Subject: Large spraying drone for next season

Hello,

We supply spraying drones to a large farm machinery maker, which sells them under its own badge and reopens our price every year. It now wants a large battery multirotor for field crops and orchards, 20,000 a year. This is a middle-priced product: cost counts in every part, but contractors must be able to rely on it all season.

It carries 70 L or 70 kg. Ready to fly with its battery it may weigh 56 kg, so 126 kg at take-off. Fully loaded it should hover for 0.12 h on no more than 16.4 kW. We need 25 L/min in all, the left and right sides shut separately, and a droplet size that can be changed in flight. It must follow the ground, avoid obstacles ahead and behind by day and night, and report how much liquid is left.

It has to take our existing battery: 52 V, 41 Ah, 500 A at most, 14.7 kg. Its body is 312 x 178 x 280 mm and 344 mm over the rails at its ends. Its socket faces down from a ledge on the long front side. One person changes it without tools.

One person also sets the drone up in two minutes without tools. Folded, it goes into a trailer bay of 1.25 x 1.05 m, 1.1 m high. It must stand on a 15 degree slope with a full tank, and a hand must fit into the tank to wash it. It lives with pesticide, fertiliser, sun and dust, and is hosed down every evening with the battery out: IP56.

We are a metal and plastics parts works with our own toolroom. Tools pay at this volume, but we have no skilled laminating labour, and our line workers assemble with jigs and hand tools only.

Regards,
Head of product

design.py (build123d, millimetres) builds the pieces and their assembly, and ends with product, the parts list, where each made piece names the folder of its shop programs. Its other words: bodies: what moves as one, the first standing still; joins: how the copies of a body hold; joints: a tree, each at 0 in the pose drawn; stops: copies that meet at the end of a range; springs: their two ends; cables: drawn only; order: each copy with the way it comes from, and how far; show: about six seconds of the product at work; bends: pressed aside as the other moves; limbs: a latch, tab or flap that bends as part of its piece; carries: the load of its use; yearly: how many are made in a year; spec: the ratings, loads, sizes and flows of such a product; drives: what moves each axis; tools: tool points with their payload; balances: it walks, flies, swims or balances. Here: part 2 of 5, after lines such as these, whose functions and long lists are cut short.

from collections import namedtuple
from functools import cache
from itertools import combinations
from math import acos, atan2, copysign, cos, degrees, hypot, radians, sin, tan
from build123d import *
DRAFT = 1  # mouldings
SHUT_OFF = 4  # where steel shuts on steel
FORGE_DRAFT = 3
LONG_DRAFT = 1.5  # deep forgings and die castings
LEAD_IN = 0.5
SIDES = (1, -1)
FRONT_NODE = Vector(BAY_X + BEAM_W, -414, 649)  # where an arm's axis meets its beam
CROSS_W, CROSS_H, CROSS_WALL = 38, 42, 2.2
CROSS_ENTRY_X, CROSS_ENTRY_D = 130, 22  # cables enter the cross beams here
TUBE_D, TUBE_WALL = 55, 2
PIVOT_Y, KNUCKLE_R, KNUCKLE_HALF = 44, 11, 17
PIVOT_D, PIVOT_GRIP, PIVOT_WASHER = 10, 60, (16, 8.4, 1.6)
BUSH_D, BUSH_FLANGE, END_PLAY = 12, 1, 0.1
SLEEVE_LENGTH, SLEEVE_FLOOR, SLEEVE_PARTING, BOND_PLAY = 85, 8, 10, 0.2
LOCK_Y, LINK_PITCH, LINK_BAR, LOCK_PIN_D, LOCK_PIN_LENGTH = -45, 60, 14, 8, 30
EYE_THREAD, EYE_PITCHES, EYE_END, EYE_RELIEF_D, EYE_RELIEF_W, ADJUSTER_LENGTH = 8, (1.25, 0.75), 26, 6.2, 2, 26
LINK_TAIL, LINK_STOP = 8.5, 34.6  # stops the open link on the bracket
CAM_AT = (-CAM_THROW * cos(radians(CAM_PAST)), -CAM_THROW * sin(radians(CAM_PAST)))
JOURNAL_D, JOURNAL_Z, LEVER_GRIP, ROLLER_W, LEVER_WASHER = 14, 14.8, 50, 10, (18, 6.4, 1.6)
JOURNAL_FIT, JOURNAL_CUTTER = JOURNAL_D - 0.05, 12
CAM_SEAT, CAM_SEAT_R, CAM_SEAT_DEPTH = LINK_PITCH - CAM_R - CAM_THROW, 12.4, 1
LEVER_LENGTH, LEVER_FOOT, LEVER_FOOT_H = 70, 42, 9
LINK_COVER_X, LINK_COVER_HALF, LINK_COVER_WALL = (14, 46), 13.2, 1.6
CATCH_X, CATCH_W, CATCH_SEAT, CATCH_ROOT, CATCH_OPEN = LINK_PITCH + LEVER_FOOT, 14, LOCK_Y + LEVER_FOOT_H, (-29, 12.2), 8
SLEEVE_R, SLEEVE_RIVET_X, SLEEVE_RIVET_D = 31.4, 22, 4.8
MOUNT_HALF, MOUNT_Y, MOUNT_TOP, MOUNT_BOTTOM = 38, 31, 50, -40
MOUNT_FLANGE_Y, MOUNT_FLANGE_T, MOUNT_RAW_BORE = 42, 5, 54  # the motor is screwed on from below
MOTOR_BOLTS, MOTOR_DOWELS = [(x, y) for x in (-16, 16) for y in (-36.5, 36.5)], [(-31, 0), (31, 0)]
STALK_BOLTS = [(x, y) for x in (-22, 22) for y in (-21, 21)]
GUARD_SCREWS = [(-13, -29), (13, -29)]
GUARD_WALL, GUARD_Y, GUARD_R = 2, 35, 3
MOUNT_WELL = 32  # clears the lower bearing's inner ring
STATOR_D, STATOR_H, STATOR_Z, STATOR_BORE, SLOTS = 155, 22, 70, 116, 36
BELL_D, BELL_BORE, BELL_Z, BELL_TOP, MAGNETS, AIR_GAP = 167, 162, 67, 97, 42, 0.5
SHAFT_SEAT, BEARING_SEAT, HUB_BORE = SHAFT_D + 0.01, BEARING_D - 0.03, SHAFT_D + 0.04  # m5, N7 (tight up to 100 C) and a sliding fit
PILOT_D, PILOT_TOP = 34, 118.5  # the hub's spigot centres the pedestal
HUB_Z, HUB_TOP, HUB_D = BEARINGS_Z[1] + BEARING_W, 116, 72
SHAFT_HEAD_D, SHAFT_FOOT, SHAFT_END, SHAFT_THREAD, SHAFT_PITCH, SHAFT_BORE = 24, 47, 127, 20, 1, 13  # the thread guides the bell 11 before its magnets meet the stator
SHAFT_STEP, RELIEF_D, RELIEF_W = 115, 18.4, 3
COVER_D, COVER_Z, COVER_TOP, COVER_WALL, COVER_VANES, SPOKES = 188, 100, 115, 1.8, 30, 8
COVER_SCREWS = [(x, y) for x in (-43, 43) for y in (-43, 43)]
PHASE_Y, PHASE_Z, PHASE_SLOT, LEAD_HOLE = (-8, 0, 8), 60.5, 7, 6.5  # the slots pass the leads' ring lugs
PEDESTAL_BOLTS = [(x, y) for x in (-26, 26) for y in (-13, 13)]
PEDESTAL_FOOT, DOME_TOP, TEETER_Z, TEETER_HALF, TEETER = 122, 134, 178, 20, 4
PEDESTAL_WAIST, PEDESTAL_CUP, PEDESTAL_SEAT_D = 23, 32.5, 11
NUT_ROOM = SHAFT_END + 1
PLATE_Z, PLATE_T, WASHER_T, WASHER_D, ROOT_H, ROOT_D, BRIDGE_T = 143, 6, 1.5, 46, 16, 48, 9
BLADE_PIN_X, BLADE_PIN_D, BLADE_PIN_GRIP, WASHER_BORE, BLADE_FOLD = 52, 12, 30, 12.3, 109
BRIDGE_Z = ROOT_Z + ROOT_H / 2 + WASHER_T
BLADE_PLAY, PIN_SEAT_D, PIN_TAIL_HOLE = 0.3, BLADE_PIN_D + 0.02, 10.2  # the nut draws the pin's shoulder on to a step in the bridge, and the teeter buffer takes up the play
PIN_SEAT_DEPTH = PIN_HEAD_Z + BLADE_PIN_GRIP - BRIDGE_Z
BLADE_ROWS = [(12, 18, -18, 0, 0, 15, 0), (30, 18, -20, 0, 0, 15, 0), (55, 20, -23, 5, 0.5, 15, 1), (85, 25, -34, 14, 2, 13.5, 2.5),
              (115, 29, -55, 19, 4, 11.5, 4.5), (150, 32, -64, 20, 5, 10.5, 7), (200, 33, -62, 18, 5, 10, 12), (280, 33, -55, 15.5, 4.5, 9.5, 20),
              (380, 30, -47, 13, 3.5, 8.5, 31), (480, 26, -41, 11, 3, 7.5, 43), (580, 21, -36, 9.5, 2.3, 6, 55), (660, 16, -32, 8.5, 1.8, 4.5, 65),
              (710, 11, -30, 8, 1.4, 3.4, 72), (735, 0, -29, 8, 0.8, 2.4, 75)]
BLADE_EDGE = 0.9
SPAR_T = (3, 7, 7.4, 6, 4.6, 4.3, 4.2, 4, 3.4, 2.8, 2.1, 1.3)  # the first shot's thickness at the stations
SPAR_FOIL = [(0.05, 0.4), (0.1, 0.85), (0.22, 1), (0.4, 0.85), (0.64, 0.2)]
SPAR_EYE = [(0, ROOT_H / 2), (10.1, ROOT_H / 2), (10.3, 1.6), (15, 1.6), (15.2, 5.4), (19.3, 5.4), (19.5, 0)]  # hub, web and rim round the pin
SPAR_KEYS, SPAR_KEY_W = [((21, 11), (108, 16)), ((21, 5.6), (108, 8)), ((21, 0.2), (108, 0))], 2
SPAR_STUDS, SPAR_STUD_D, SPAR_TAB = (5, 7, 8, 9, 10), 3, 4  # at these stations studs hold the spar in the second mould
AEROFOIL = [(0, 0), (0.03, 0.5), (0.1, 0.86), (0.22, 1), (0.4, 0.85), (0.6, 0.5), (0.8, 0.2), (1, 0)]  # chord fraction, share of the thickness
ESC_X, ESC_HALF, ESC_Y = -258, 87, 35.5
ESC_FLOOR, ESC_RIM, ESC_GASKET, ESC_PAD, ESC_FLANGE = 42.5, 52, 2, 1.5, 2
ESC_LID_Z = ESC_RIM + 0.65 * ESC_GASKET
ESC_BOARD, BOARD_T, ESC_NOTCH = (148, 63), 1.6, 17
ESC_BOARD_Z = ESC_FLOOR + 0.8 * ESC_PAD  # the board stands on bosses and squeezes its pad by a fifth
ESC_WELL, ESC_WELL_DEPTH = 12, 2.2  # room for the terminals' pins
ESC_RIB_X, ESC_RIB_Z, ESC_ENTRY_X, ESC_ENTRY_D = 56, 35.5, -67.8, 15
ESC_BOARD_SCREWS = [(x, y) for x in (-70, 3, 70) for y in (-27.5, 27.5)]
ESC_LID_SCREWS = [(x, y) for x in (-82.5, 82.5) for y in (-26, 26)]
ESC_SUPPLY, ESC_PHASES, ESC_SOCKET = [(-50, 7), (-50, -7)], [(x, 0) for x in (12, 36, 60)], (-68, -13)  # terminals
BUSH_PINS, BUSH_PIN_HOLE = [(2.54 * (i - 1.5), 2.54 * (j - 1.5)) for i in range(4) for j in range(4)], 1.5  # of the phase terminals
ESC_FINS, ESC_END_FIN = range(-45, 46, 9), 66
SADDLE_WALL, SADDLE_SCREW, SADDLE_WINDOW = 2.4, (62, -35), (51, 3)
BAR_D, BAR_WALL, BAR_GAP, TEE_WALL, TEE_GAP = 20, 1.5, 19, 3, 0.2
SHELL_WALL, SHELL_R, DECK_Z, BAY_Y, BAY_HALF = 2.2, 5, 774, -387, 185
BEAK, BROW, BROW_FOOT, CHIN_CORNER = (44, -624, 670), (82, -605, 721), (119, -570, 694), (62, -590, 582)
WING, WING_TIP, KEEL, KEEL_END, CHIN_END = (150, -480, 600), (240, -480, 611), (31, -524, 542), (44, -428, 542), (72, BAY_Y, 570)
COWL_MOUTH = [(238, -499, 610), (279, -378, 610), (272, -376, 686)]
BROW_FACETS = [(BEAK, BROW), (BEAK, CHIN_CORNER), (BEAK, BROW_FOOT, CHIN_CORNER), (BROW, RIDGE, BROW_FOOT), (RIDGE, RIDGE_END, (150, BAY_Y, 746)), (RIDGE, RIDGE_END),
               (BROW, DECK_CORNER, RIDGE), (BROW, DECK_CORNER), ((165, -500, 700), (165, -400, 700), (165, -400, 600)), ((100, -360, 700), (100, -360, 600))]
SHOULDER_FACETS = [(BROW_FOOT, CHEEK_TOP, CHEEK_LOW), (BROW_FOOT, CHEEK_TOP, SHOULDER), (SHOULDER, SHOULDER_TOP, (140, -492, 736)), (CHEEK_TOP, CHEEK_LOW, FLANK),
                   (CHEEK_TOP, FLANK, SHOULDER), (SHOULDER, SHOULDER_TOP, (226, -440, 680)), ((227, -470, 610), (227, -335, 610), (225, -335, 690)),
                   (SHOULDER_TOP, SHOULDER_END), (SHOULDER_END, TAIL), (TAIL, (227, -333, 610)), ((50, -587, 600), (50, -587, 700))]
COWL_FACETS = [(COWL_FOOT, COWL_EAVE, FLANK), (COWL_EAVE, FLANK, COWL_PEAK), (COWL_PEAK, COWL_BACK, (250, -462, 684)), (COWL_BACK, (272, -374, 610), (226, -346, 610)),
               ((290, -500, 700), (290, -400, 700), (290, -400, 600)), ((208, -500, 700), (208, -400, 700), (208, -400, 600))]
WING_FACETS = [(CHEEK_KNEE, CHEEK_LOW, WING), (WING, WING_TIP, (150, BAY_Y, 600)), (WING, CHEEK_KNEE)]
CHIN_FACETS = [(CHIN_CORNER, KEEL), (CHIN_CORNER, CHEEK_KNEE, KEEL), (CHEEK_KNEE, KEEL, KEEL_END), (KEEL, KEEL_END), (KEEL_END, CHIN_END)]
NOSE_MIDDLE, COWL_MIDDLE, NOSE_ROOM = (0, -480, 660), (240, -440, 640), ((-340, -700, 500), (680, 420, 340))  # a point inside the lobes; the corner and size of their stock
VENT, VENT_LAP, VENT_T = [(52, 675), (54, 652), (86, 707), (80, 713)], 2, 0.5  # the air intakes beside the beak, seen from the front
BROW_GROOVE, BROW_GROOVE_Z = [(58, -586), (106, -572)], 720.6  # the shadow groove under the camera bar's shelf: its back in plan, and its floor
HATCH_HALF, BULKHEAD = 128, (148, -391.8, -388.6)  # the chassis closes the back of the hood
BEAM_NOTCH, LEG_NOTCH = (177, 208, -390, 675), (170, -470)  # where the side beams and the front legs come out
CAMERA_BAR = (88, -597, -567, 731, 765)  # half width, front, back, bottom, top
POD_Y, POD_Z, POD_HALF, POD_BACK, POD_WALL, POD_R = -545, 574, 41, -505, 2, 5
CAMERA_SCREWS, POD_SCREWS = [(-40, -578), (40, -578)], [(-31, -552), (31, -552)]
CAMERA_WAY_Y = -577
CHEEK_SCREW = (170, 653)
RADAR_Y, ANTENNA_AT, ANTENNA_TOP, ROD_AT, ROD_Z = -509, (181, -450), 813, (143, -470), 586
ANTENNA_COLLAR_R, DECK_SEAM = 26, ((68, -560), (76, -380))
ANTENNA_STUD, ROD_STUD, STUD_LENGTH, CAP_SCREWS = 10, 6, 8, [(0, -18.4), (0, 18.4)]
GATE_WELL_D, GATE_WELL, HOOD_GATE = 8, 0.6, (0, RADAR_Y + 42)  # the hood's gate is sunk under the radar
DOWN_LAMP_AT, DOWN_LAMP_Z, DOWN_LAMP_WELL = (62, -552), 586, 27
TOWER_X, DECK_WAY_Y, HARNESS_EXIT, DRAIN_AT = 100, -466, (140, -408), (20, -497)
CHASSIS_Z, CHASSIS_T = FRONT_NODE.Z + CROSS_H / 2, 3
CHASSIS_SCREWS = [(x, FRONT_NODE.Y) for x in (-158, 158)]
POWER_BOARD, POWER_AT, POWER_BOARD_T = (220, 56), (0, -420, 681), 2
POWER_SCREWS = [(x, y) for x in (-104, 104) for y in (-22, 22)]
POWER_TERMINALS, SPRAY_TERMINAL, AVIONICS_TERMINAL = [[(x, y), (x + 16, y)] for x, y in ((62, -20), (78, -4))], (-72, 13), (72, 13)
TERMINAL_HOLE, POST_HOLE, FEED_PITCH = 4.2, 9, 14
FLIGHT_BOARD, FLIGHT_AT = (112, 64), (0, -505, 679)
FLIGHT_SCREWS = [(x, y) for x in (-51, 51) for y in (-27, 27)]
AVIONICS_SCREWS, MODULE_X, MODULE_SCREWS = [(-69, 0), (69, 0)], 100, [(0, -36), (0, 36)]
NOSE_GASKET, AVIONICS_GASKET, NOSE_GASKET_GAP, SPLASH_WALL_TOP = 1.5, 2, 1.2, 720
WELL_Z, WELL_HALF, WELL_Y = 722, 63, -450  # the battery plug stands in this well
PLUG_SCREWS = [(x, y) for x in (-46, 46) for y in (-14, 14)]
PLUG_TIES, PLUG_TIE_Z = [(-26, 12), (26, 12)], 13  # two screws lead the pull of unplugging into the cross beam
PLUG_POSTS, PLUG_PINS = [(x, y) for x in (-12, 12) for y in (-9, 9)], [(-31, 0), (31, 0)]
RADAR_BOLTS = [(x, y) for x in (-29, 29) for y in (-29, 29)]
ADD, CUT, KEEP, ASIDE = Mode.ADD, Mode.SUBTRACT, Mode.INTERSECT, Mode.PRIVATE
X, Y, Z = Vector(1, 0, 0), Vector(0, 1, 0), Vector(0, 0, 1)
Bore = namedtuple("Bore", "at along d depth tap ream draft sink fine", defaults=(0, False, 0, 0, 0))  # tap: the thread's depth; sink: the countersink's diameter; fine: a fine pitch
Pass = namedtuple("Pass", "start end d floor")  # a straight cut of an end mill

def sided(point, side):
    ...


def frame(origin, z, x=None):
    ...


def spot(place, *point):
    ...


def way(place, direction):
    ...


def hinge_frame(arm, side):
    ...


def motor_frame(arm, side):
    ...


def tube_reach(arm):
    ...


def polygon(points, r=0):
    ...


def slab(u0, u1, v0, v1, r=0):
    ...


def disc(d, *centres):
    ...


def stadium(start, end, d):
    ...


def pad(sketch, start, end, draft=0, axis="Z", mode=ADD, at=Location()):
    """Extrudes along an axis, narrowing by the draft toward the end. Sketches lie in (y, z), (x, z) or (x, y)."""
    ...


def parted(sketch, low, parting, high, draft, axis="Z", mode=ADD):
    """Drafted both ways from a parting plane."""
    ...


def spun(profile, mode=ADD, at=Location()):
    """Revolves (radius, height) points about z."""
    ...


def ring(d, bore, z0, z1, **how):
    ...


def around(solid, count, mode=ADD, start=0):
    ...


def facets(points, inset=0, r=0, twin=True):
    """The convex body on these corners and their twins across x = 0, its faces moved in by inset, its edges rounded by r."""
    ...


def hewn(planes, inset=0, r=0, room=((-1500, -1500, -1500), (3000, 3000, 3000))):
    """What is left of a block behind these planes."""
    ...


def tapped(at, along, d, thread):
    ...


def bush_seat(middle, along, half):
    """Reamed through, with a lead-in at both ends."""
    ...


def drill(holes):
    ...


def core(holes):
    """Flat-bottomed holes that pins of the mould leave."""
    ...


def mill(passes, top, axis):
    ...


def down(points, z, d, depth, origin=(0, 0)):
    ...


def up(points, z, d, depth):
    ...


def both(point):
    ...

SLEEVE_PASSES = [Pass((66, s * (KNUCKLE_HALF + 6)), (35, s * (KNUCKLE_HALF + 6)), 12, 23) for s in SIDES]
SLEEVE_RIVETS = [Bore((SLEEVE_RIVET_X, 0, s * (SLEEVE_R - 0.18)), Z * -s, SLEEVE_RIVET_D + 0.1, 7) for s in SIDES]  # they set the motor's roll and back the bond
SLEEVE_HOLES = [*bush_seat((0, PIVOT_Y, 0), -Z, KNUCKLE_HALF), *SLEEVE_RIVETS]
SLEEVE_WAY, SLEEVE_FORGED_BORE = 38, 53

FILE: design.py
def make_root_sleeve(machined=True):
    along, r, slope = frame((0, 0, 0), X, Z), (TUBE_D + BOND_PLAY) / 2, tan(radians(FORGE_DRAFT))
    with BuildPart() as part:
        spun([(0, 0), (SLEEVE_R - 0.6, 0), (SLEEVE_R, SLEEVE_PARTING), (SLEEVE_R - 2, SLEEVE_LENGTH), (0, SLEEVE_LENGTH)], at=along)
        for turn in (-18, 18, 162, 198):  # ribs
            pad(slab(-3, 3, 27, SLEEVE_R + 2), SLEEVE_PARTING, 56, LONG_DRAFT, "X", at=Rot(turn, 0, 0))
        with BuildSketch(mode=ASIDE) as knuckle:
            add(disc(2 * KNUCKLE_R, (0, PIVOT_Y)))
            add(polygon([(0, PIVOT_Y + KNUCKLE_R), (SLEEVE_PARTING, PIVOT_Y + KNUCKLE_R + 0.6), (58, 23), (0, 23)]))
        wedge = [(x, KNUCKLE_HALF + 1.8 - slope * abs(x - SLEEVE_PARTING)) for x in (-12, SLEEVE_PARTING, 60)]
        add(pad(knuckle.sketch, -30, 30, mode=ASIDE) & pad(polygon(wedge + [(x, -z) for x, z in wedge[::-1]]), 0, 60, axis="Y", mode=ASIDE))
        for s in SIDES:  # the lever's rollers lie in the hollows of these two lugs
            pad(slab(LOCK_Y - 8.5, -14.5, s * (JOURNAL_Z - 0.6), s * (LEVER_GRIP / 2 + 0.2)), SLEEVE_PARTING, CAM_SEAT + CAM_SEAT_DEPTH, LONG_DRAFT, "X")
        pad(disc(2 * CAM_SEAT_R, (CAM_SEAT + CAM_SEAT_R, LOCK_Y)) & slab(0, CAM_SEAT + 3, -60, -30), -LEVER_GRIP, LEVER_GRIP, mode=CUT)
        pad(disc(SLEEVE_FORGED_BORE), SLEEVE_LENGTH, SLEEVE_FLOOR + 1, 2, "X", CUT)
        pad(disc(SLEEVE_WAY), 0, SLEEVE_FLOOR + 1, FORGE_DRAFT, "X", CUT)
        if machined:
            spun([(0, SLEEVE_FLOOR), (r, SLEEVE_FLOOR), (r, SLEEVE_LENGTH - 0.8), (r + 0.8, SLEEVE_LENGTH), (0, SLEEVE_LENGTH)], CUT, along)
            mill(SLEEVE_PASSES, -12, "X")
            drill(SLEEVE_HOLES)
    return part.part


EYE_HOLES = [Bore((0, 0, LINK_BAR / 2), -Z, LOCK_PIN_D + 0.03, LINK_BAR + 2, ream=True)]
ADJUSTER_HOLES = [Bore((0, 0, 0), X, EYE_THREAD, ADJUSTER_LENGTH + 1, 12.5), Bore((ADJUSTER_LENGTH, 0, 0), -X, EYE_THREAD, 13, 11.5, fine=EYE_PITCHES[1])]


def make_link_eye():
    r, m, neck, head = LINK_BAR / 2, EYE_THREAD / 2, EYE_RELIEF_D / 2, LINK_TAIL
    with BuildPart() as part:
        spun([(0, -head), (r, -head), (r, head - 0.5), (r - 0.5, head), (neck, head), (neck, head + EYE_RELIEF_W), (m, head + EYE_RELIEF_W), (m, EYE_END - 0.8), (m - 0.8, EYE_END), (0, EYE_END)],
             at=frame((0, 0, 0), X))
        drill(EYE_HOLES)
    return part.part


def make_link_adjuster():
    """Its two pitches differ: two turns each way change the link by 1.0."""
    with BuildPart() as part:
        with BuildSketch(Plane.YZ):
            RegularPolygon(LINK_BAR / 2, 6, major_radius=False)
        extrude(amount=ADJUSTER_LENGTH)
        drill(ADJUSTER_HOLES)
    return part.part


def make_link_cover():
    """Snaps over the adjuster once it is set, and closes the lock between the sleeve's lugs."""
    flat, wall = LINK_BAR / 2, LINK_COVER_WALL
    corner, edge = flat / cos(radians(30)), flat * tan(radians(30))
    with BuildSketch() as section:
        add(slab(-corner - wall, -corner, -LINK_COVER_HALF, LINK_COVER_HALF))
        for s in SIDES:
            add(polygon([(y, s * z) for y, z in ((-corner - 0.5, flat), (edge, flat), (edge + 0.42, flat - 0.7), (edge + 2.4, flat + 0.4), (edge + 2.4, flat + wall), (-corner - 0.5, flat + wall))]))
        fillet(section.vertices().filter_by(lambda v: abs(v.X + corner) < 0.01 and abs(v.Y) < LINK_COVER_HALF - 1), wall / 2)
    with BuildPart() as part:
        parted(section.sketch, LINK_COVER_X[0], LINK_PITCH / 2, LINK_COVER_X[1], 0.55, "X")
    return part.part


LEVER_HOLES = [Bore((0, 0, LEVER_GRIP / 2), -Z, LOCK_PIN_D + 0.02, LEVER_GRIP + 2, ream=True), Bore((LEVER_FOOT, LEVER_FOOT_H, 0), -Y, 6.1, 3.2)]


def make_lock_lever(machined=True):
    plan, end = [(-15, JOURNAL_Z - 0.3), (18, JOURNAL_Z - 0.3), (36, 10.8), (LEVER_LENGTH - 7, 10), (LEVER_LENGTH - 1, 6)], LEVER_GRIP / 2
    with BuildPart() as part:
        pad(disc(22, CAM_AT), -17, 17)
        pad(polygon([(0, -10.5), (34, -2.8), (LEVER_LENGTH, -2), (LEVER_LENGTH, 2), (36, 4.5), (0, 10)]), -17, 17)
        parted(polygon(plan + [(x, -z) for x, z in plan[::-1]]), -13, 0, 13, FORGE_DRAFT, "Y", KEEP)
        add(pad(disc(JOURNAL_D + 2.4, (CAM_AT[0], 0)), -end - 2, end + 2, mode=ASIDE)
            & pad(polygon([(0, -end - 1.2), (10, -end - 0.5), (10, end + 0.5), (0, end + 1.2), (-10, end + 0.5), (-10, -end - 0.5)]), -15, 15, axis="X", mode=ASIDE))
        parted(slab(-20, 13, -LINK_BAR / 2 - 0.3, LINK_BAR / 2 + 0.3), -13, 0, 13, -FORGE_DRAFT, "Y", CUT)
        pad(slab(LEVER_FOOT - 6, LEVER_FOOT + 6, -6, 6, 3), 0, LEVER_FOOT_H, FORGE_DRAFT, "Y")  # shut, this foot holds its magnet on the lock sensor
        if machined:
            for s in SIDES:
                ring(JOURNAL_FIT + 2 * JOURNAL_CUTTER, JOURNAL_FIT, s * JOURNAL_Z, s * (end + 2), mode=CUT, at=Pos(*CAM_AT))
                pad(disc(2 * JOURNAL_D), s * end, s * (end + 2), mode=CUT)
            drill(LEVER_HOLES)
    return part.part


CATCH_HOLES = [Bore((0, CATCH_SEAT, 0), Y, 6.1, 12)]


def make_lever_catch(holes=True):
    """A collar on the arm: its seat carries the lock sensor, and its hook snaps over the shut lever until a thumb lifts it."""
    z, hook = CATCH_ROOT[1], LOCK_Y - 2.9
    with BuildSketch() as section:
        add([disc(TUBE_D + 4.6), slab(CATCH_SEAT, -26, -6.6, 6.6, 1)])
        add(polygon([(-25, z - 1), (hook, z - 1), (hook, z - 3.2), (hook - 1, z - 3.2), (hook - 6, z - 1), (hook - 12, z + 1.5), (hook - 12, z + 3.5), (hook - 5, z + 1), (-25, z + 1)]))
        add([disc(TUBE_D + 0.1), slab(CATCH_SEAT + 2.2, -30, -4.4, 4.4, 0.8)], mode=CUT)
    with BuildPart() as part:
        parted(section.sketch, -CATCH_W / 2, 0, CATCH_W / 2, 0.6, "X")
        if holes:
            drill(CATCH_HOLES)
    return part.part


def make_arm_tube(arm, side):
    root = motor_frame(arm, side).inverse() * hinge_frame(arm, side)
    holes = [hole._replace(at=spot(place, hole.at), along=way(place, hole.along)) for place, row in ((root, SLEEVE_RIVETS), (root * Pos(CATCH_X, 0, 0), CATCH_HOLES)) for hole in row]
    with BuildPart() as part:
        ring(TUBE_D, TUBE_D - 2 * TUBE_WALL, -tube_reach(arm), MOUNT_HALF, at=frame((0, 0, 0), X, -Z))
        drill([Bore((0, -30, 0), Y, 5.2, 60), Bore((ESC_X + ESC_ENTRY_X, 0, 30), -Z, 20, 12), *holes])
    return part.part


def tube_guard_section():
    with BuildSketch() as section:
        Circle(TUBE_D / 2 + 2)
        add([disc(TUBE_D), slab(-40, 40, -1, 40)], mode=CUT)
    return section.sketch


TUBE_GUARD_SPAN = (ESC_X + ESC_HALF + 1, -58)


def make_tube_guard():
    with BuildPart() as part:
        pad(tube_guard_section(), *TUBE_GUARD_SPAN, axis="X")
        pad(slab(*TUBE_GUARD_SPAN, -40, 40), 0, -40, DRAFT, mode=KEEP)
    return part.part


# ---------------------------------------------------------------- motor mount

def mount_section():
    with BuildSketch() as voids:
        add(slab(3 - MOUNT_Y, MOUNT_Y - 3, MOUNT_BOTTOM + 4, MOUNT_TOP - 3.5))
        Circle(TUBE_D / 2 + 2.5, mode=CUT)
        fillet(voids.vertices(), 1.6)
    with BuildSketch() as section:
        add([slab(-MOUNT_Y, MOUNT_Y, MOUNT_BOTTOM, MOUNT_TOP, 2), slab(-MOUNT_FLANGE_Y, MOUNT_FLANGE_Y, MOUNT_TOP - MOUNT_FLANGE_T, MOUNT_TOP, 0.5)])
        add([voids.sketch, disc(MOUNT_RAW_BORE)], mode=CUT)
    return section.sketch


MOUNT_HOLES = [Bore((0, -MOUNT_Y, 0), Y, 5.2, 5), Bore((0, MOUNT_Y, 0), -Y, 5.2, 5), Bore((0, 0, MOUNT_TOP), -Z, MOUNT_WELL, 8),
               *down(MOTOR_BOLTS, MOUNT_TOP, 6.6, MOUNT_FLANGE_T + 1), *[Bore((x, y, MOUNT_TOP), -Z, 3.98, 5, ream=True) for x, y in MOTOR_DOWELS],
               *[tapped((x, y, MOUNT_BOTTOM), Z, 4, 6) for x, y in STALK_BOLTS],
               *[tapped((x, s * MOUNT_Y, z), Y * -s, 3, 5) for x, z in GUARD_SCREWS for s in SIDES]]


def make_motor_mount():
    with BuildPart() as part:
        pad(mount_section(), -MOUNT_HALF, MOUNT_HALF, axis="X")
        r = (TUBE_D + BOND_PLAY) / 2
        spun([(0, -MOUNT_HALF), (r + 0.8, -MOUNT_HALF), (r, 0.8 - MOUNT_HALF), (r, MOUNT_HALF), (0, MOUNT_HALF)], CUT, frame((0, 0, 0), X))
        drill(MOUNT_HOLES)
    return part.part


def guard_body(inset):
    box = [(-56, 0, -34), (-46, 0, -42), (46, 0, -42), (46, 0, 49.5), (-56, 0, 49.5), (-55, 30, -30), (-55, 30, 48.5),
           (-43, GUARD_Y, -41), (42, GUARD_Y, -41), (42, GUARD_Y, 48.5), (-46, GUARD_Y, 48.5)]
    nose = [(20, 0, -40), (66, 0, -38), (83, 0, -22), (83, 0, 16), (72, 0, 29), (20, 0, 31),
            (20, 31, -37), (64, 27, -35), (81, 17, -21), (81, 17, 15), (69, 26, 26), (20, 31, 28)]
    first, second = (facets([(x, s * y, z) for x, y, z in points for s in SIDES], inset, GUARD_R - inset, twin=False) for points in (box, nose))
    return first + second


def guard_openings():
    """The room that the mount, the tube and the hose take."""
    mount = pad(slab(-MOUNT_HALF - 0.4, MOUNT_HALF + 0.4, -60, 60), MOUNT_Y, -1, -SHUT_OFF, "Y", ASIDE)
    under = MOUNT_TOP - MOUNT_FLANGE_T
    for x, half, z in [(0, MOUNT_HALF + 0.3, under)] + [(x, 5.3, under - 6.4) for x, y in MOTOR_BOLTS if y > 0]:
        mount += pad(slab(x - half, x + half, z, 58), MOUNT_FLANGE_Y + 2, -1, -SHUT_OFF, "Y", ASIDE)
    return mount + pad(disc(TUBE_D + 0.6), -70, 0, axis="X", mode=ASIDE) + pad(disc(18, (56, 0)), -45, -30, mode=ASIDE)


def guard_holes(hand):
    return [Bore((x, hand * MOUNT_Y, z), Y * hand, d, 4) for (x, z), d in [((0, 0), 5.5), *[(p, 3.4) for p in GUARD_SCREWS]]]


def make_mount_guard(hand, holes=True):
    with BuildPart() as part:
        add(guard_body(0))
        for x in (-40, -24, -8, 8, 24):
            add(facets([(x + s * w, y, z) for s in SIDES for w, y, z in ((1.2, 34, -22), (1.2, 34, 47), (0.9, 42, -10), (0.9, 42, 44))], twin=False))
        for z in (-9, 9):  # they frame the cross bolt's seat
            pad(slab(-8, 8, z - 0.8, z + 0.8), GUARD_Y - 1, GUARD_Y + 2, DRAFT, "Y")
        add(guard_body(GUARD_WALL), mode=CUT)
        pad(disc(10, (0, 0), *GUARD_SCREWS), GUARD_Y - 1, MOUNT_Y, DRAFT, "Y")
        add(guard_openings(), mode=CUT)
        split(bisect_by=Plane.ZX, keep=Keep.TOP)
        if hand < 0:
            mirror(about=Plane.XZ, mode=Mode.REPLACE)
        if holes:
            core(guard_holes(hand))
    return part.part


# ---------------------------------------------------------------- motor

BASE_FLOOR, BASE_LIP_D, BASE_TOP, SEAT_TOP = 57, 37, HUB_Z + 3, 88
BASE_DRAINS = [Bore(spot(Rot(0, 0, a), 47, 0, BASE_FLOOR), -Z, 5.5, BASE_FLOOR - MOUNT_TOP, draft=4) for a in range(30, 360, 60)]  # one between each two ribs
BASE_LEADS = frame((-82, 0, PHASE_Z), -X)
BASE_HOLES = [*[tapped((x, y, MOUNT_TOP), Z, 6, 13) for x, y in MOTOR_BOLTS], *[Bore((x, y, MOUNT_TOP), Z, 4.03, 9, ream=True) for x, y in MOTOR_DOWELS]]


def make_motor_base(machined=True):
    seat = STATOR_BORE / 2
    with BuildPart() as part:
        spun([(20.4, MOUNT_TOP), (46, MOUNT_TOP), (52, 54.6), (79.6, 54.6), (82, BASE_FLOOR), (81.6, BELL_Z - 1), (79.4, BELL_Z - 1), (79, BASE_FLOOR),
              (seat + 2, BASE_FLOOR), (seat + 1.7, STATOR_Z + 0.6), (seat + 0.8, STATOR_Z + 0.6), (seat + 0.5, SEAT_TOP), (seat - 1.8, SEAT_TOP), (seat - 2.4, BASE_FLOOR),
              (51, BASE_FLOOR), (45, 52.5), (24.8, 52.5), (24, BASE_TOP), (17.8, BASE_TOP), (17.9, HUB_Z - 0.6), (19.6, HUB_Z - 0.6)])
        for x, y in MOTOR_BOLTS + MOTOR_DOWELS:  # ribs
            pad(slab(23, seat - 1, -1.3, 1.3), 52, 66, DRAFT, at=Rot(0, 0, degrees(atan2(y, x))))
        pad(disc(11.5, *MOTOR_BOLTS), 51, 69, LONG_DRAFT)
        pad(disc(8, *MOTOR_DOWELS), 51, BASE_FLOOR, LONG_DRAFT)
        pad(slab(80, 82.2, -9, 9), BASE_FLOOR, BASE_FLOOR + 3, DRAFT)  # the gate's land
        spun([(46, MOUNT_TOP), (60, MOUNT_TOP), (60, 54.6), (52, 54.6)], CUT)
        vent = slab(63, 76, -12, 12, 3)
        around(pad(vent, 54, BASE_FLOOR, FORGE_DRAFT, mode=ASIDE), 12, CUT)
        half = PHASE_Y[-1] + PHASE_SLOT / 2
        pad(polygon([(0.1 - half, BASE_FLOOR), (half - 0.1, BASE_FLOOR), (half + 0.3, 72), (-half - 0.3, 72)], PHASE_SLOT / 2), -83, -77, axis="X", mode=CUT)
        if machined:
            spun([(0, MOUNT_TOP), (BEARING_SEAT / 2 + 0.5, MOUNT_TOP), (BEARING_SEAT / 2, MOUNT_TOP + 0.5), (BEARING_SEAT / 2, HUB_Z), (BASE_LIP_D / 2, HUB_Z), (BASE_LIP_D / 2, BASE_TOP), (0, BASE_TOP)], CUT)
            spun([(seat, STATOR_Z), (seat + 5, STATOR_Z), (seat + 5, SEAT_TOP), (seat - 0.5, SEAT_TOP), (seat, SEAT_TOP - 0.5)], CUT)
            core(BASE_DRAINS)
            drill(BASE_HOLES)
    return part.part


def make_motor_shaft():
    r, m = SHAFT_SEAT / 2, SHAFT_THREAD / 2
    with BuildPart() as part:
        spun([(SHAFT_BORE / 2, SHAFT_FOOT), (SHAFT_HEAD_D / 2, SHAFT_FOOT), (SHAFT_HEAD_D / 2, MOUNT_TOP), (r, MOUNT_TOP), (r, SHAFT_STEP - 0.6), (r - 0.6, SHAFT_STEP),
              (RELIEF_D / 2, SHAFT_STEP), (RELIEF_D / 2, SHAFT_STEP + RELIEF_W), (m, SHAFT_STEP + RELIEF_W), (m, SHAFT_END - 1), (m - 1, SHAFT_END), (SHAFT_BORE / 2, SHAFT_END)])
    return part.part


ROTOR_SPIGOT_Z, ROTOR_PARTING = 94, 100
ROTOR_HOLES = [*[tapped((x, y, HUB_TOP), -Z, 6, 16) for x, y in PEDESTAL_BOLTS], *[tapped((x, y, COVER_TOP - COVER_WALL), -Z, 3, 8) for x, y in COVER_SCREWS]]


def make_rotor_top(machined=True):
    hub, spigot = HUB_D / 2, BELL_BORE / 2
    with BuildPart() as part:
        spun([(0, HUB_Z - 1), (13, HUB_Z - 1), (13.4, 98), (14, 108), (21, 108), (23, 102), (hub - 3, 102), (hub - 2, ROTOR_PARTING), (hub + 0.8, ROTOR_PARTING),
              (hub, HUB_TOP + 1), (PILOT_D / 2 + 1.2, HUB_TOP + 1), (PILOT_D / 2 + 1, PILOT_TOP + 1), (0, PILOT_TOP + 1)])
        spun([(78.4, ROTOR_SPIGOT_Z), (spigot + 0.8, ROTOR_SPIGOT_Z), (spigot + 1, BELL_TOP - 0.8), (92.8, BELL_TOP - 0.8), (93, COVER_Z), (83, COVER_Z), (81, 103), (77.2, 103), (77, ROTOR_PARTING)])
        spoke = facets([(x, s * w, z) for s in SIDES for x, w, z in ((34, 5, ROTOR_PARTING), (80, 4, ROTOR_PARTING), (34.5, 4.3, 111), (79.5, 3.7, 104))], twin=False)
        around(spoke, SPOKES)
        pad(disc(10, *COVER_SCREWS), ROTOR_PARTING, COVER_TOP - COVER_WALL, FORGE_DRAFT)
        if machined:
            spun([(0, HUB_Z - 2), (15, HUB_Z - 2), (15, HUB_Z), (HUB_BORE / 2 + 0.5, HUB_Z), (HUB_BORE / 2, HUB_Z + 0.5), (HUB_BORE / 2, PILOT_TOP), (0, PILOT_TOP)], CUT)
            pilot = PILOT_D / 2 - 0.015
            spun([(0, PILOT_TOP), (pilot - LEAD_IN, PILOT_TOP), (pilot, PILOT_TOP - LEAD_IN), (pilot, HUB_TOP), (hub + 2, HUB_TOP), (hub + 2, PILOT_TOP + 2), (0, PILOT_TOP + 2)], CUT)
            ring(190, BELL_BORE - 0.04, ROTOR_SPIGOT_Z, BELL_TOP, mode=CUT)
            drill(ROTOR_HOLES)
    return part.part


COVER_HOLES = down(COVER_SCREWS, COVER_TOP, 3.4, COVER_WALL) + down([(0, 0)], COVER_TOP, HUB_D + 1, COVER_WALL)


def make_motor_cover(holes=True):
    """Its vanes draw air up through the windings."""
    r = COVER_D / 2
    with BuildPart() as part:
        spun([(0, COVER_TOP), (70, COVER_TOP), (r - 0.1, 109.4), (r, 107), (r - 2, 107), (r - 2.1, 108), (69.8, COVER_TOP - COVER_WALL), (0, COVER_TOP - COVER_WALL)])
        vane = facets([(x, s * w, z) for s in SIDES for x, w, z in ((85, 0.8, COVER_Z), (92.6, 0.8, COVER_Z), (84, 1, 110.6), (93, 1, 108.6))], twin=False)
        around(vane, COVER_VANES)
        if holes:
            core(COVER_HOLES)
    return part.part


def make_stator():
    with BuildPart() as part:
        with BuildSketch(Plane.XY.offset(STATOR_Z)):
            Circle(STATOR_D / 2)
            Circle(STATOR_BORE / 2 + 0.02, mode=CUT)
            with PolarLocations(0, SLOTS, 180 / SLOTS):
                add(polygon([(62, -2.9), (75.5, -4.1), (78, -0.6), (78, 0.6), (75.5, 4.1), (62, 2.9)]), mode=CUT)
        extrude(amount=STATOR_H)
    return part.part


def make_winding():
    with BuildPart() as coil:
        pad(slab(-5, 5, STATOR_Z - 3.5, STATOR_Z + STATOR_H + 3.5), 63, 75, axis="X")
        pad(slab(-2.6, 2.6, STATOR_Z, STATOR_Z + STATOR_H), 63, 75, axis="X", mode=CUT)
    with BuildPart() as part:
        ring(140, 132, STATOR_Z - 6, STATOR_Z - 3)  # phase links
        around(coil.part, SLOTS)
    return part.part


def make_magnet_ring():
    with BuildPart() as part:
        ring(BELL_D, BELL_BORE, BELL_Z, BELL_TOP)
        around(pad(slab(STATOR_D / 2 + AIR_GAP, BELL_BORE / 2 + 1, -4.8, 4.8), STATOR_Z, STATOR_Z + STATOR_H, mode=ASIDE), MAGNETS)
        around(pad(disc(5, (0, BELL_TOP - 10)), BELL_D / 2 - 1, BELL_D / 2, axis="X", mode=ASIDE), SPOKES, CUT)  # balancing recesses
    return part.part


# ---------------------------------------------------------------- rotor head and blades

FORK_GAP = TEETER_HALF + BUSH_FLANGE + END_PLAY
FORK_FLOOR, BUFFER_HALF = PLATE_Z - 2, 16
PEDESTAL_PASSES = [Pass((-38, s * y), (38, s * y), 16, floor) for y, floor in ((FORK_GAP - 8, FORK_FLOOR), (BUFFER_HALF - 8.2, DOME_TOP), (PIVOT_GRIP / 2 + 8, TEETER_Z - 11)) for s in SIDES]
PEDESTAL_HOLES = [Bore((0, -PIVOT_GRIP / 2, TEETER_Z), Y, PIVOT_D + 0.02, PIVOT_GRIP + 2, ream=True), *down(PEDESTAL_BOLTS, PEDESTAL_FOOT, 6.6, 7)]

def make_pedestal(machined=True):
    """A round foot, a waist."""
    top, rise = TEETER_Z + 11, HUB_D / 2 * tan(radians(FORGE_DRAFT))
    with BuildSketch() as side:
        add([disc(22, (0, TEETER_Z)), polygon([(s * x, z) for s in SIDES for x, z in [(40, HUB_TOP - 4), (40, DOME_TOP), (21, PLATE_Z), (20, 158), (9.6, TEETER_Z + 5)][::s]])])
    gap = polygon([(s * y, z) for s in SIDES for y, z in [(BUFFER_HALF - 1.5, DOME_TOP + 1.6), (FORK_GAP - 1.6, FORK_FLOOR + 1), (FORK_GAP - 1.6, top + 1)][::s]])
    with BuildPart() as part:
        pad(disc(HUB_D), HUB_TOP - 4, DOME_TOP)
        parted(slab(-HUB_D, HUB_D, HUB_TOP - 1 - rise, PEDESTAL_FOOT + rise), -40, 0, 40, FORGE_DRAFT, "X", KEEP)
        spun([(0, HUB_TOP), (PEDESTAL_WAIST + 3, HUB_TOP), (PEDESTAL_WAIST + 3, PEDESTAL_FOOT), (PEDESTAL_WAIST, PEDESTAL_FOOT + 5), (PEDESTAL_WAIST, DOME_TOP - 2),
              (PEDESTAL_CUP, PLATE_Z + 4), (PEDESTAL_CUP - 0.5, top + 1), (0, top + 1)])
        pad(side.sketch, -40, 40, axis="Y", mode=KEEP)
        parted(gap, -40, 0, 40, -FORGE_DRAFT, "X", CUT)
        if machined:
            r = PILOT_D / 2
            spun([(0, HUB_TOP - 4), (HUB_D, HUB_TOP - 4), (HUB_D, HUB_TOP), (r + LEAD_IN, HUB_TOP), (r, HUB_TOP + LEAD_IN), (r, NUT_ROOM), (0, NUT_ROOM)], CUT)
            mill(PEDESTAL_PASSES, top + 1, "Z")
            pad(disc(PEDESTAL_SEAT_D, *PEDESTAL_BOLTS), PEDESTAL_FOOT, top, mode=CUT)
            drill(PEDESTAL_HOLES)
    return part.part


BLADE_PINS = both((BLADE_PIN_X, 0))
BRIDGE_FLAT = 24
BRIDGE_HOLES = bush_seat((0, 0, TEETER_Z), Y, TEETER_HALF)


def make_blade_bridge(machined=True):
    with BuildPart() as part:
        pad(stadium(*BLADE_PINS, ROOT_D - 4), BRIDGE_Z, BRIDGE_Z + BRIDGE_T, FORGE_DRAFT)
        add(facets([(x, s * y, z) for s in SIDES for x, y, z in ((38, 21.4, BRIDGE_Z + BRIDGE_T - 1), (7, 20.7, TEETER_Z + 11))]))
        for s in SIDES:
            pad(slab(s * 10.5, s * 39, -15, 15, 5), TEETER_Z + 12, BRIDGE_Z + 4, 5, mode=CUT)
        if machined:
            for s in SIDES:
                pad(slab(-BRIDGE_FLAT, BRIDGE_FLAT, s * TEETER_HALF, s * 30), BRIDGE_Z, TEETER_Z + 12, mode=CUT)
            pad(disc(PIN_SEAT_D, *BLADE_PINS), BRIDGE_Z, BRIDGE_Z + PIN_SEAT_DEPTH, mode=CUT)
            pad(disc(PIN_TAIL_HOLE, *BLADE_PINS), BRIDGE_Z, BRIDGE_Z + BRIDGE_T, mode=CUT)
            drill(BRIDGE_HOLES)
    return part.part


def clamp_plate_outline():
    with BuildSketch() as outline:
        add(stadium(*BLADE_PINS, 2 * TEETER_HALF))
        add(disc(BLADE_PIN_D + 0.2, *BLADE_PINS), mode=CUT)
    return outline.sketch


def buffer_outline():
    return slab(-16, 16, -15, 15, 3)


def make_flat(outline, thickness):
    with BuildPart() as part:
        extrude(outline, thickness)
    return part.part


def mean_point(row, f):
    x, lead, trail, pitch, camber, _, height = row
    y = lead + (trail - lead) * f
    return Vector(x, y, height + y * tan(radians(pitch)) + 4 * camber * f * (1 - f))


def blade_line(row, face):
    """From the leading to the trailing edge: the upper face (1), the mean line (0) or the lower face (-1)."""
    return [mean_point(row, f) + Z * face * (BLADE_EDGE + share * (row[-2] - BLADE_EDGE)) / 2 for f, share in AEROFOIL]


def blade_curve(points, foil):
    return Edge.make_spline(points, parameters=[f for f, _ in foil])


def blade_section(upper, lower, foil):
    return Wire([blade_curve(upper, foil), Edge.make_line(upper[-1], lower[-1]), blade_curve(lower, foil), Edge.make_line(lower[0], upper[0])])


def under_lines(lines, foil, ruled=False, reach=110, depth=130):
    """All that lies below a mean surface, carried on past root and tip."""
    sections = []
    for mean in lines:
        rim = [mean[-1], mean[-1] - Y * reach, mean[-1] - Y * reach - Z * depth, mean[0] + Y * reach - Z * depth, mean[0] + Y * reach, mean[0]]
        sections.append(Wire([blade_curve(mean, foil), *[Edge.make_line(a, b) for a, b in zip(rim, rim[1:])]]))
    room = Solid.make_loft(sections, ruled)
    ends = room.faces().sort_by(Axis.X)
    return room + [Solid.extrude(ends[0], X * -100), Solid.extrude(ends[-1], X * 100)]


def under_blade():
    return under_lines([blade_line(row, 0) for row in BLADE_ROWS], AEROFOIL)


BLADE_HOLES = [Bore((0, 0, ROOT_H / 2), -Z, BLADE_PIN_D + 0.1, ROOT_H + 2, ream=True)]
BLADE_PARTING = BLADE_ROWS[0][-1]


@cache
def blade_form():
    with BuildPart() as form:
        add(Solid.make_loft([blade_section(blade_line(row, 1), blade_line(row, -1), AEROFOIL) for row in BLADE_ROWS]))
        parted(disc(ROOT_D), -ROOT_H / 2, BLADE_PARTING, ROOT_H / 2, DRAFT)
    return form.part


def spar_line(row, thick):
    """The upper face, the mean line (0) or the lower face (negative)."""
    return [mean_point(row, f) + Z * (thick and copysign(BLADE_EDGE + share * (abs(thick) - BLADE_EDGE), thick) / 2) for f, share in SPAR_FOIL]


def under_spar():
    return under_lines([spar_line(row, 0) for row, _ in zip(BLADE_ROWS, SPAR_T)], SPAR_FOIL, True)


@cache
def spar_form():
    """With its studs and its tab standing out past the blade's faces."""
    with BuildPart() as form:
        add(Solid.make_loft([blade_section(spar_line(row, thick), spar_line(row, -thick), SPAR_FOIL) for row, thick in zip(BLADE_ROWS, SPAR_T)], True))
        spun(SPAR_EYE + [(r, -z) for r, z in SPAR_EYE[-2::-1]])
        parted(slab(-ROOT_D / 2 - 1, 1 - SPAR_EYE[-1][0], -SPAR_TAB / 2, SPAR_TAB / 2), -SPAR_TAB / 2, BLADE_PARTING, SPAR_TAB / 2, DRAFT)  # brings its gate out to the root's face
        for at in (mean_point(BLADE_ROWS[k], f) for k in SPAR_STUDS for f in (0.2, 0.45)):
            parted(disc(SPAR_STUD_D, (at.X, at.Y)), at.Z - ROOT_H / 2, at.Z, at.Z + ROOT_H / 2, DRAFT)
    return form.part


def spar_keys():
    """The second shot runs through these slots and locks on to the spar."""
    return [pad(stadium(*ends, SPAR_KEY_W), -ROOT_H / 2, 1.5 * ROOT_H, -0.6, mode=ASIDE) for ends in SPAR_KEYS]


def make_blade_spar(hand, finished=True):
    """The blade's first shot: it carries the pin, and takes the middle out of a section too thick to cool as one."""
    with BuildPart() as part:
        add(spar_form())
        add(blade_form(), mode=KEEP)
        parted(disc(BLADE_PIN_D - 0.6), -ROOT_H / 2, BLADE_PARTING, ROOT_H / 2, -DRAFT, mode=CUT)
        if finished:
            add(spar_keys(), mode=CUT)
            drill(BLADE_HOLES)
        if hand < 0:
            mirror(about=Plane.XZ, mode=Mode.REPLACE)
    return part.part


def make_blade(hand):
    """Moulded over its spar."""
    with BuildPart() as part:
        add(blade_form())
        add(spar_form() - spar_keys(), mode=CUT)
        if hand < 0:
            mirror(about=Plane.XZ, mode=Mode.REPLACE)
    return part.part


# ---------------------------------------------------------------- speed controller

SADDLE_TOP, SADDLE_Y = ESC_RIM - 5.2, ESC_Y + SADDLE_WALL
SADDLE_HOLES = [*[Bore((s * ESC_RIB_X, SADDLE_Y, ESC_RIB_Z), -Y, 3.4, SADDLE_WALL) for s in SIDES],
                Bore((SADDLE_SCREW[0], 0, SADDLE_SCREW[1]), Y, 3.2, 3), Bore((-SADDLE_SCREW[0], 0, SADDLE_SCREW[1]), Y, 2.3, 10.5)]
SADDLE_ROOM = [(81.6, 0, 6), (81.6, 0, 60), (79.6, ESC_Y, 59), (79.6, ESC_Y, 20.6), (80, 26, 6)]


def saddle_cage(corners):
    return facets([(x, s * y, z) for x, y, z in corners for s in SIDES])


def saddle_window():
    half, sill = SADDLE_WINDOW
    return pad(slab(-half, half, sill, 70, 5), SADDLE_Y + 1, 20, SHUT_OFF, "Y", ASIDE)


def make_esc_saddle(holes=True):
    """Two alike clamp the tube between them. The controller stands on their legs, and the air reaches its fins through the window."""
    r, along = TUBE_D / 2, frame((0, 0, 0), X, -Y)
    with BuildPart() as part:
        spun([(0, -ESC_HALF), (r, -ESC_HALF), (r + SADDLE_WALL, 1.5 - ESC_HALF), (r + SADDLE_WALL, ESC_HALF - 1.5), (r, ESC_HALF), (0, ESC_HALF)], at=along)
        add(saddle_cage([(84, 0, 2), (84, 0, SADDLE_TOP), (82, SADDLE_Y, SADDLE_TOP - 0.6), (82, SADDLE_Y, 20), (82.4, 28.5, 2)]))
        add(saddle_cage(SADDLE_ROOM), mode=CUT)
        for s, height in ((1, 3), (-1, 10.5)):
            pad(disc(8, (s * SADDLE_SCREW[0], SADDLE_SCREW[1])), 0, height, DRAFT, "Y")
            pad(slab(s * SADDLE_SCREW[0] - 6, s * SADDLE_SCREW[0] + 6, SADDLE_SCREW[1], -r), 0, 2.6, DRAFT, "Y")
        pad(disc(TUBE_D), -ESC_HALF - 1, ESC_HALF + 1, mode=CUT, at=along)
        split(bisect_by=Plane.ZX.offset(TEE_GAP), keep=Keep.TOP)
        add(saddle_window(), mode=CUT)
        if holes:
            core(SADDLE_HOLES)
    return part.part


ESC_CASE_HOLES = [Bore((ESC_ENTRY_X, 0, ESC_FLOOR), -Z, ESC_ENTRY_D, 4), *[tapped((x, y, ESC_BOARD_Z), -Z, 3, 7.5) for x, y in ESC_BOARD_SCREWS],
                  *[tapped((x, y, ESC_LID_Z), -Z, 3, 7) for x, y in ESC_LID_SCREWS],
                  *[tapped((x * ESC_RIB_X, s * ESC_Y, ESC_RIB_Z), Y * -s, 3, 7) for x in SIDES for s in SIDES]]


def terminal_well(at, grow=0):
    half = ESC_WELL / 2 + grow
    return slab(at[0] - half, at[0] + half, at[1] - half, at[1] + half, 1.5 + grow)


def make_esc_case(machined=True):
    under = ESC_FLOOR - 2.5
    with BuildPart() as part:
        pad(slab(-ESC_HALF, ESC_HALF, -SADDLE_Y, SADDLE_Y, 8), ESC_RIM, ESC_RIM - 4.5, 2)
        pad(slab(-78, 78, -ESC_Y, ESC_Y, 6), ESC_RIM, under, LONG_DRAFT)
        pad(disc(6, *ESC_LID_SCREWS), ESC_RIM, ESC_LID_Z, 2)  # the lid stops on these
        for x in ESC_FINS:
            pad(slab(x - 1.2, x + 1.2, -34, 34), under, 30, 2)
        for x in (-ESC_RIB_X, ESC_RIB_X):
            pad(slab(x - 3.2, x + 3.2, -ESC_Y, ESC_Y), ESC_RIM - 4, 31, 0.6)
        pad(slab(ESC_END_FIN - 1.2, ESC_END_FIN + 1.2, -21, 21), under, 30, 2)
        pad(slab(-76, 76, 2.4 - ESC_Y, ESC_Y - 2.4, 3), ESC_RIM, ESC_FLOOR, 3, mode=CUT)
        pad(disc(7, *ESC_BOARD_SCREWS), under, 32, 2)
        pad(disc(6, *ESC_BOARD_SCREWS), ESC_FLOOR, ESC_BOARD_Z, 2)
        for at in ESC_SUPPLY + ESC_PHASES:
            pad(terminal_well(at, 2), under, under - ESC_WELL_DEPTH, 3)
        for at in ESC_SUPPLY + ESC_PHASES:
            pad(terminal_well(at), ESC_FLOOR, ESC_FLOOR - ESC_WELL_DEPTH, 3, mode=CUT)
        if machined:
            drill(ESC_CASE_HOLES)
    return part.part


ESC_LID_HOLES = up(ESC_LID_SCREWS, ESC_LID_Z, 3.4, ESC_FLANGE)
ESC_LEADS = frame((77.1, 0, PHASE_Z), X)


def lead_slot(reach=1):
    return pad(stadium((PHASE_Y[0], 0), (PHASE_Y[-1], 0), PHASE_SLOT - 0.1), -4, reach, -DRAFT, mode=ASIDE, at=ESC_LEADS)


def make_esc_lid(holes=True):
    dome = [(x, s * y, z) for s in SIDES for x, y, z in ((78.5, 30, 45), (73, 36.5, 45), (76, 27, 65), (70, 34, 63), (66, 24, 70))]
    with BuildPart() as part:
        add(facets(dome))
        pad(slab(-ESC_HALF, ESC_HALF, -SADDLE_Y, SADDLE_Y, 8), ESC_LID_Z, ESC_LID_Z + ESC_FLANGE, 2)
        for x in range(-6, 50, 9):  # cooling ribs
            add(facets([(x + k * w, s * y, z) for k in SIDES for s in SIDES for w, y, z in ((1.5, 36.5, 54), (1.1, 35.5, 65), (0.8, 25, 72))], twin=False))
        add(facets(dome, 1.6), mode=CUT)
        split(bisect_by=Plane.XY.offset(ESC_LID_Z), keep=Keep.TOP)
        if holes:
            core(ESC_LID_HOLES)
            add(lead_slot(), mode=CUT)
    return part.part


def esc_gasket_outline():
    with BuildSketch() as outline:
        RectangleRounded(2 * ESC_HALF, 2 * SADDLE_Y, 8)
        add([slab(-76, 76, -33, 33, 4), *[stadium((x, y), (1.2 * x, y), 6.2) for x, y in ESC_LID_SCREWS]], mode=CUT)
    return outline.sketch


def board_outline(size, screws, *holes):
    with BuildSketch() as outline:
        Rectangle(*size)
        add([disc(3.2, *screws), *holes], mode=CUT)
    return outline.sketch


def make_controller_board():
    pins = [pin for at in ESC_PHASES for pin in shifted(BUSH_PINS, at)]
    notch = stadium((-ESC_HALF, 0), (ESC_ENTRY_X, 0), ESC_NOTCH)
    return make_flat(board_outline(ESC_BOARD, ESC_BOARD_SCREWS, disc(TERMINAL_HOLE, *ESC_SUPPLY), disc(BUSH_PIN_HOLE, *pins), notch), BOARD_T)


def make_power_board():
    terminals = [at for pair in POWER_TERMINALS for point in pair for at in both(point)]
    feeds = [(x + k * FEED_PITCH * x / abs(x), y) for x, y in (SPRAY_TERMINAL, AVIONICS_TERMINAL) for k in (0, 1)]
    return make_flat(board_outline(POWER_BOARD, POWER_SCREWS, disc(TERMINAL_HOLE, *terminals), disc(3.2, *feeds, *PLUG_TIES), disc(POST_HOLE, *PLUG_POSTS)), POWER_BOARD_T)


def thermal_pad_outline():
    """Under the bridge and its capacitors."""
    with BuildSketch() as outline:
        add(slab(-40, ESC_BOARD_SCREWS[-1][0] + 1, -30.5, 30.5, 2))
        add([*[terminal_well(at) for at in ESC_PHASES], *[stadium((x, y), (x, 2 * y), 6.2) for x, y in ESC_BOARD_SCREWS]], mode=CUT)
    return outline.sketch


# ---------------------------------------------------------------- nose

def facet(corners, inside=NOSE_MIDDLE, side=1):
    """The plane on these corners; z points out."""
    a, b, c = (sided(point, side) for point in (*corners, sided(corners[0], -1))[:3])
    normal = (b - a).cross(c - a)
    return Plane(a, z_dir=normal * copysign(1, normal.dot(a - sided(inside, side))))


def lobe(faces, inset):
    planes = [facet(corners, side=side) for corners in faces for side in SIDES[:len(corners) - 1]]
    return hewn(planes, inset, SHELL_R - inset, NOSE_ROOM)


def on_facet(corners, x, z):
    """The point that lies behind (x, z), seen from the front."""
    return facet(corners).intersect(Axis((x, 0, z), Y))


def facet_frame(corners, at, side):
    normal = sided(facet(corners).z_dir, side)
    return frame(sided(on_facet(corners, *at), side), normal, Z.cross(normal))


def cheek_frame(side):
    """On the cheek, at its screw; z points out."""
    return facet_frame(SHOULDER_FACETS[0], CHEEK_SCREW, side)


def vent_frame(side):
    return facet_frame(BROW_FACETS[2], VENT[0], side)


def and_twin(solid):
    return [solid, solid.mirror(Plane.YZ)]


def vent_slots():
    return and_twin(pad(polygon(VENT, 1.5), BEAK[1], BROW_FOOT[1], DRAFT, "Y", ASIDE))


def vent_membrane_outline():
    with BuildSketch() as outline:
        add(polygon([tuple(spot(vent_frame(1).inverse(), on_facet(BROW_FACETS[2], *at)))[:2] for at in VENT], 1.5))
        offset(amount=VENT_LAP)
    return outline.sketch


def cowl_mouths():
    """All that lies beyond the cowls' open ends."""
    return and_twin(pad(slab(-200, 200, -200, 200), 0, 100, mode=ASIDE, at=facet(COWL_MOUTH).location))


def hood_notches():
    """For the side beams and the bulkhead."""
    inner, outer, front, top = BEAM_NOTCH
    hatch = pad(slab(-HATCH_HALF, HATCH_HALF, front, -250), WELL_Z - SHELL_WALL, 560, -SHUT_OFF, mode=ASIDE)
    return [hatch, *and_twin(pad(slab(inner, outer, front, -250), top, 560, -SHUT_OFF, mode=ASIDE))]


@cache
def top_shell_body(inset):
    """The beak with its raised brows, the shoulders, and a cowl that runs out to each front arm; open below."""
    half, _, back, floor, _ = CAMERA_BAR
    with BuildPart() as body:
        add(lobe(BROW_FACETS, inset))
        add(lobe(SHOULDER_FACETS, inset))
        add(and_twin(hewn([facet(corners, COWL_MIDDLE) for corners in COWL_FACETS], inset, SHELL_R - inset, NOSE_ROOM)))
        pad(disc(54 - 2 * inset, *both(ANTENNA_AT)), 725, DECK_Z - inset, 2)
        for (x, y), z in (((BAY_HALF, BAY_Y), 500), ((WELL_HALF, WELL_Y), WELL_Z - inset)):
            pad(slab(-x - inset, x + inset, y - inset, -200, 5 + inset), 800, z, 0.6, mode=CUT)
        pad(slab(-half - 1 - inset, half + 1 + inset, -700, back + 0.5 + inset), floor - inset, 800, -DRAFT, mode=CUT)
        plinth = [(s * x, y + inset) for s in SIDES for x, y in [*BROW_GROOVE, (BROW_GROOVE[1][0], -500)][::s]]
        groove = pad(slab(-102, 102, BROW_GROOVE_Z - inset, floor - SHELL_WALL + 0.3 + inset), -610, -560, LONG_DRAFT, "Y", ASIDE)
        add(groove - pad(polygon(plinth), BROW_GROOVE_Z - 4, floor + 4, DRAFT, mode=ASIDE), mode=CUT)
    return body.part


TOP_SHELL_HOLES = [*down([(0, RADAR_Y)], DECK_Z, 62, SHELL_WALL), *down(RADAR_BOLTS, DECK_Z, 4.5, SHELL_WALL, (0, RADAR_Y)), *down(both(ANTENNA_AT), DECK_Z, ANTENNA_STUD + 0.2, SHELL_WALL),
                   *[hole for at in both(ANTENNA_AT) for hole in down(CAP_SCREWS, DECK_Z, 2.4, SHELL_WALL, at)],
                   *down(PLUG_SCREWS, WELL_Z, 4.5, SHELL_WALL, POWER_AT), *down(CAMERA_SCREWS, CAMERA_BAR[3], 3.2, SHELL_WALL), *down([(0, CAMERA_WAY_Y)], CAMERA_BAR[3], 12, SHELL_WALL)]
CHEEK_HOLES = [Bore(cheek_frame(s).position, way(cheek_frame(s), -Z), 3.2, 3) for s in SIDES]


def plug_window():
    return pad(slab(-39, 39, -20, 20, 10), WELL_Z - SHELL_WALL, WELL_Z, mode=ASIDE, at=Pos(0, POWER_AT[1], 0))


def make_top_shell(holes=True):
    """It stands on the lower shell, so that the only seam runs along the lower edge of beak and cheeks."""
    with BuildPart() as part:
        add(top_shell_body(0))
        add(top_shell_body(SHELL_WALL), mode=CUT)
        add(underside(SHELL_WALL), mode=KEEP)
        add(cowl_mouths() + hood_notches() + vent_slots(), mode=CUT)
        pad(disc(GATE_WELL_D, HOOD_GATE), DECK_Z, DECK_Z - GATE_WELL, 30, mode=CUT)
        for s in SIDES:
            pad(stadium(*[(s * x, y) for x, y in DECK_SEAM], 1.6), DECK_Z + 0.5, DECK_Z - 0.5, 15, mode=CUT)
        if holes:
            add(plug_window(), mode=CUT)
            core(TOP_SHELL_HOLES)
            drill(CHEEK_HOLES)
    return part.part


TOWER_TOP, TOWERS = FRONT_NODE.Z - CROSS_H / 2, both((TOWER_X, FRONT_NODE.Y))


@cache
def underside(inset):
    """All that lies above the chin and the wings beside it."""
    return lobe(WING_FACETS, inset) + lobe(CHIN_FACETS, inset)


@cache
def lower_shell_body(inset):
    with BuildPart() as body:
        add(underside(inset))
        pad(disc(24 - 2 * inset, *both(ROD_AT)), 610, ROD_Z + inset, 3)
        pad(disc(DOWN_LAMP_WELL + 2 * inset, *both(DOWN_LAMP_AT)), 540, DOWN_LAMP_Z + inset, 2, mode=CUT)
        pad(slab(-POD_HALF - 1 - inset, POD_HALF + 1 + inset, -700, POD_BACK + 1 + inset, POD_R + inset), 520, POD_Z + inset, DRAFT, mode=CUT)
        pad(disc(18 + 2 * inset, *TOWERS), 540, TOWER_TOP - SHELL_WALL + inset, 2, mode=CUT)
    return body.part


LOWER_SHELL_HOLES = [*down(TOWERS, TOWER_TOP, 4.5, SHELL_WALL), *up(both(ROD_AT), ROD_Z, ROD_STUD + 0.2, SHELL_WALL), *up(both(DOWN_LAMP_AT), DOWN_LAMP_Z, 16, SHELL_WALL),
                     *up(POD_SCREWS, POD_Z, 3.2, SHELL_WALL), *up([(0, POD_Y)], POD_Z, 12, SHELL_WALL), *up(both(DRAIN_AT), KEEL[2], 4, 6), *up(both(HARNESS_EXIT), WING[2] - 2, 24, 6)]
LOWER_SHELL_DRILLED = [Bore(spot(cheek_frame(s), 0, 0, -SHELL_WALL), way(cheek_frame(s), -Z), 4, 5) for s in SIDES]


def make_lower_shell(holes=True):
    with BuildPart() as part:
        add(top_shell_body(0))
        add(lower_shell_body(0), mode=KEEP)
        add(lower_shell_body(SHELL_WALL), mode=CUT)
        for s in SIDES:  # tabs for the cheek screws
            tab = [(x, y, -SHELL_WALL - t) for x, y, thick in ((8, 9, 3.2), (14, -55, 5.2)) for t in (0, thick)]
            add(cheek_frame(s) * facets(tab) & underside(1))
        add(and_twin(pad(slab(LEG_NOTCH[0], 340, LEG_NOTCH[1], -250, 8), 590, 630, SHUT_OFF, mode=ASIDE)), mode=CUT)
        add(cowl_mouths(), mode=CUT)
        if holes:
            core(LOWER_SHELL_HOLES)
            drill(LOWER_SHELL_DRILLED)
    return part.part


def make_insert():
    with BuildPart() as part:
        ring(4, 3, -3, 0)
    return part.part


def shifted(points, origin):
    return [(origin[0] + x, origin[1] + y) for x, y in points]


CHASSIS_TOP, DECK_RIBS = CHASSIS_Z + CHASSIS_T, (32, 72, 112)
AVIONICS_Z, AVIONICS_H = CHASSIS_TOP + NOSE_GASKET_GAP, 26
DECK_SCREWS = shifted(AVIONICS_SCREWS, FLIGHT_AT) + [p for s in SIDES for p in shifted(MODULE_SCREWS, (s * MODULE_X, FLIGHT_AT[1]))]
CHASSIS_HOLES = [*down(CHASSIS_SCREWS, CHASSIS_TOP, 5.5, CHASSIS_T), *down(POWER_SCREWS, POWER_AT[2], 2.3, 11, POWER_AT), *down(FLIGHT_SCREWS, FLIGHT_AT[2], 2.3, 9, FLIGHT_AT),
                 *down(PLUG_TIES, POWER_AT[2], 3.4, 11, POWER_AT), *down(DECK_SCREWS, AVIONICS_Z, 2.3, 9 + NOSE_GASKET_GAP), *down(both((CROSS_ENTRY_X + 4, DECK_WAY_Y + 2)), CHASSIS_TOP, 30, CHASSIS_T)]
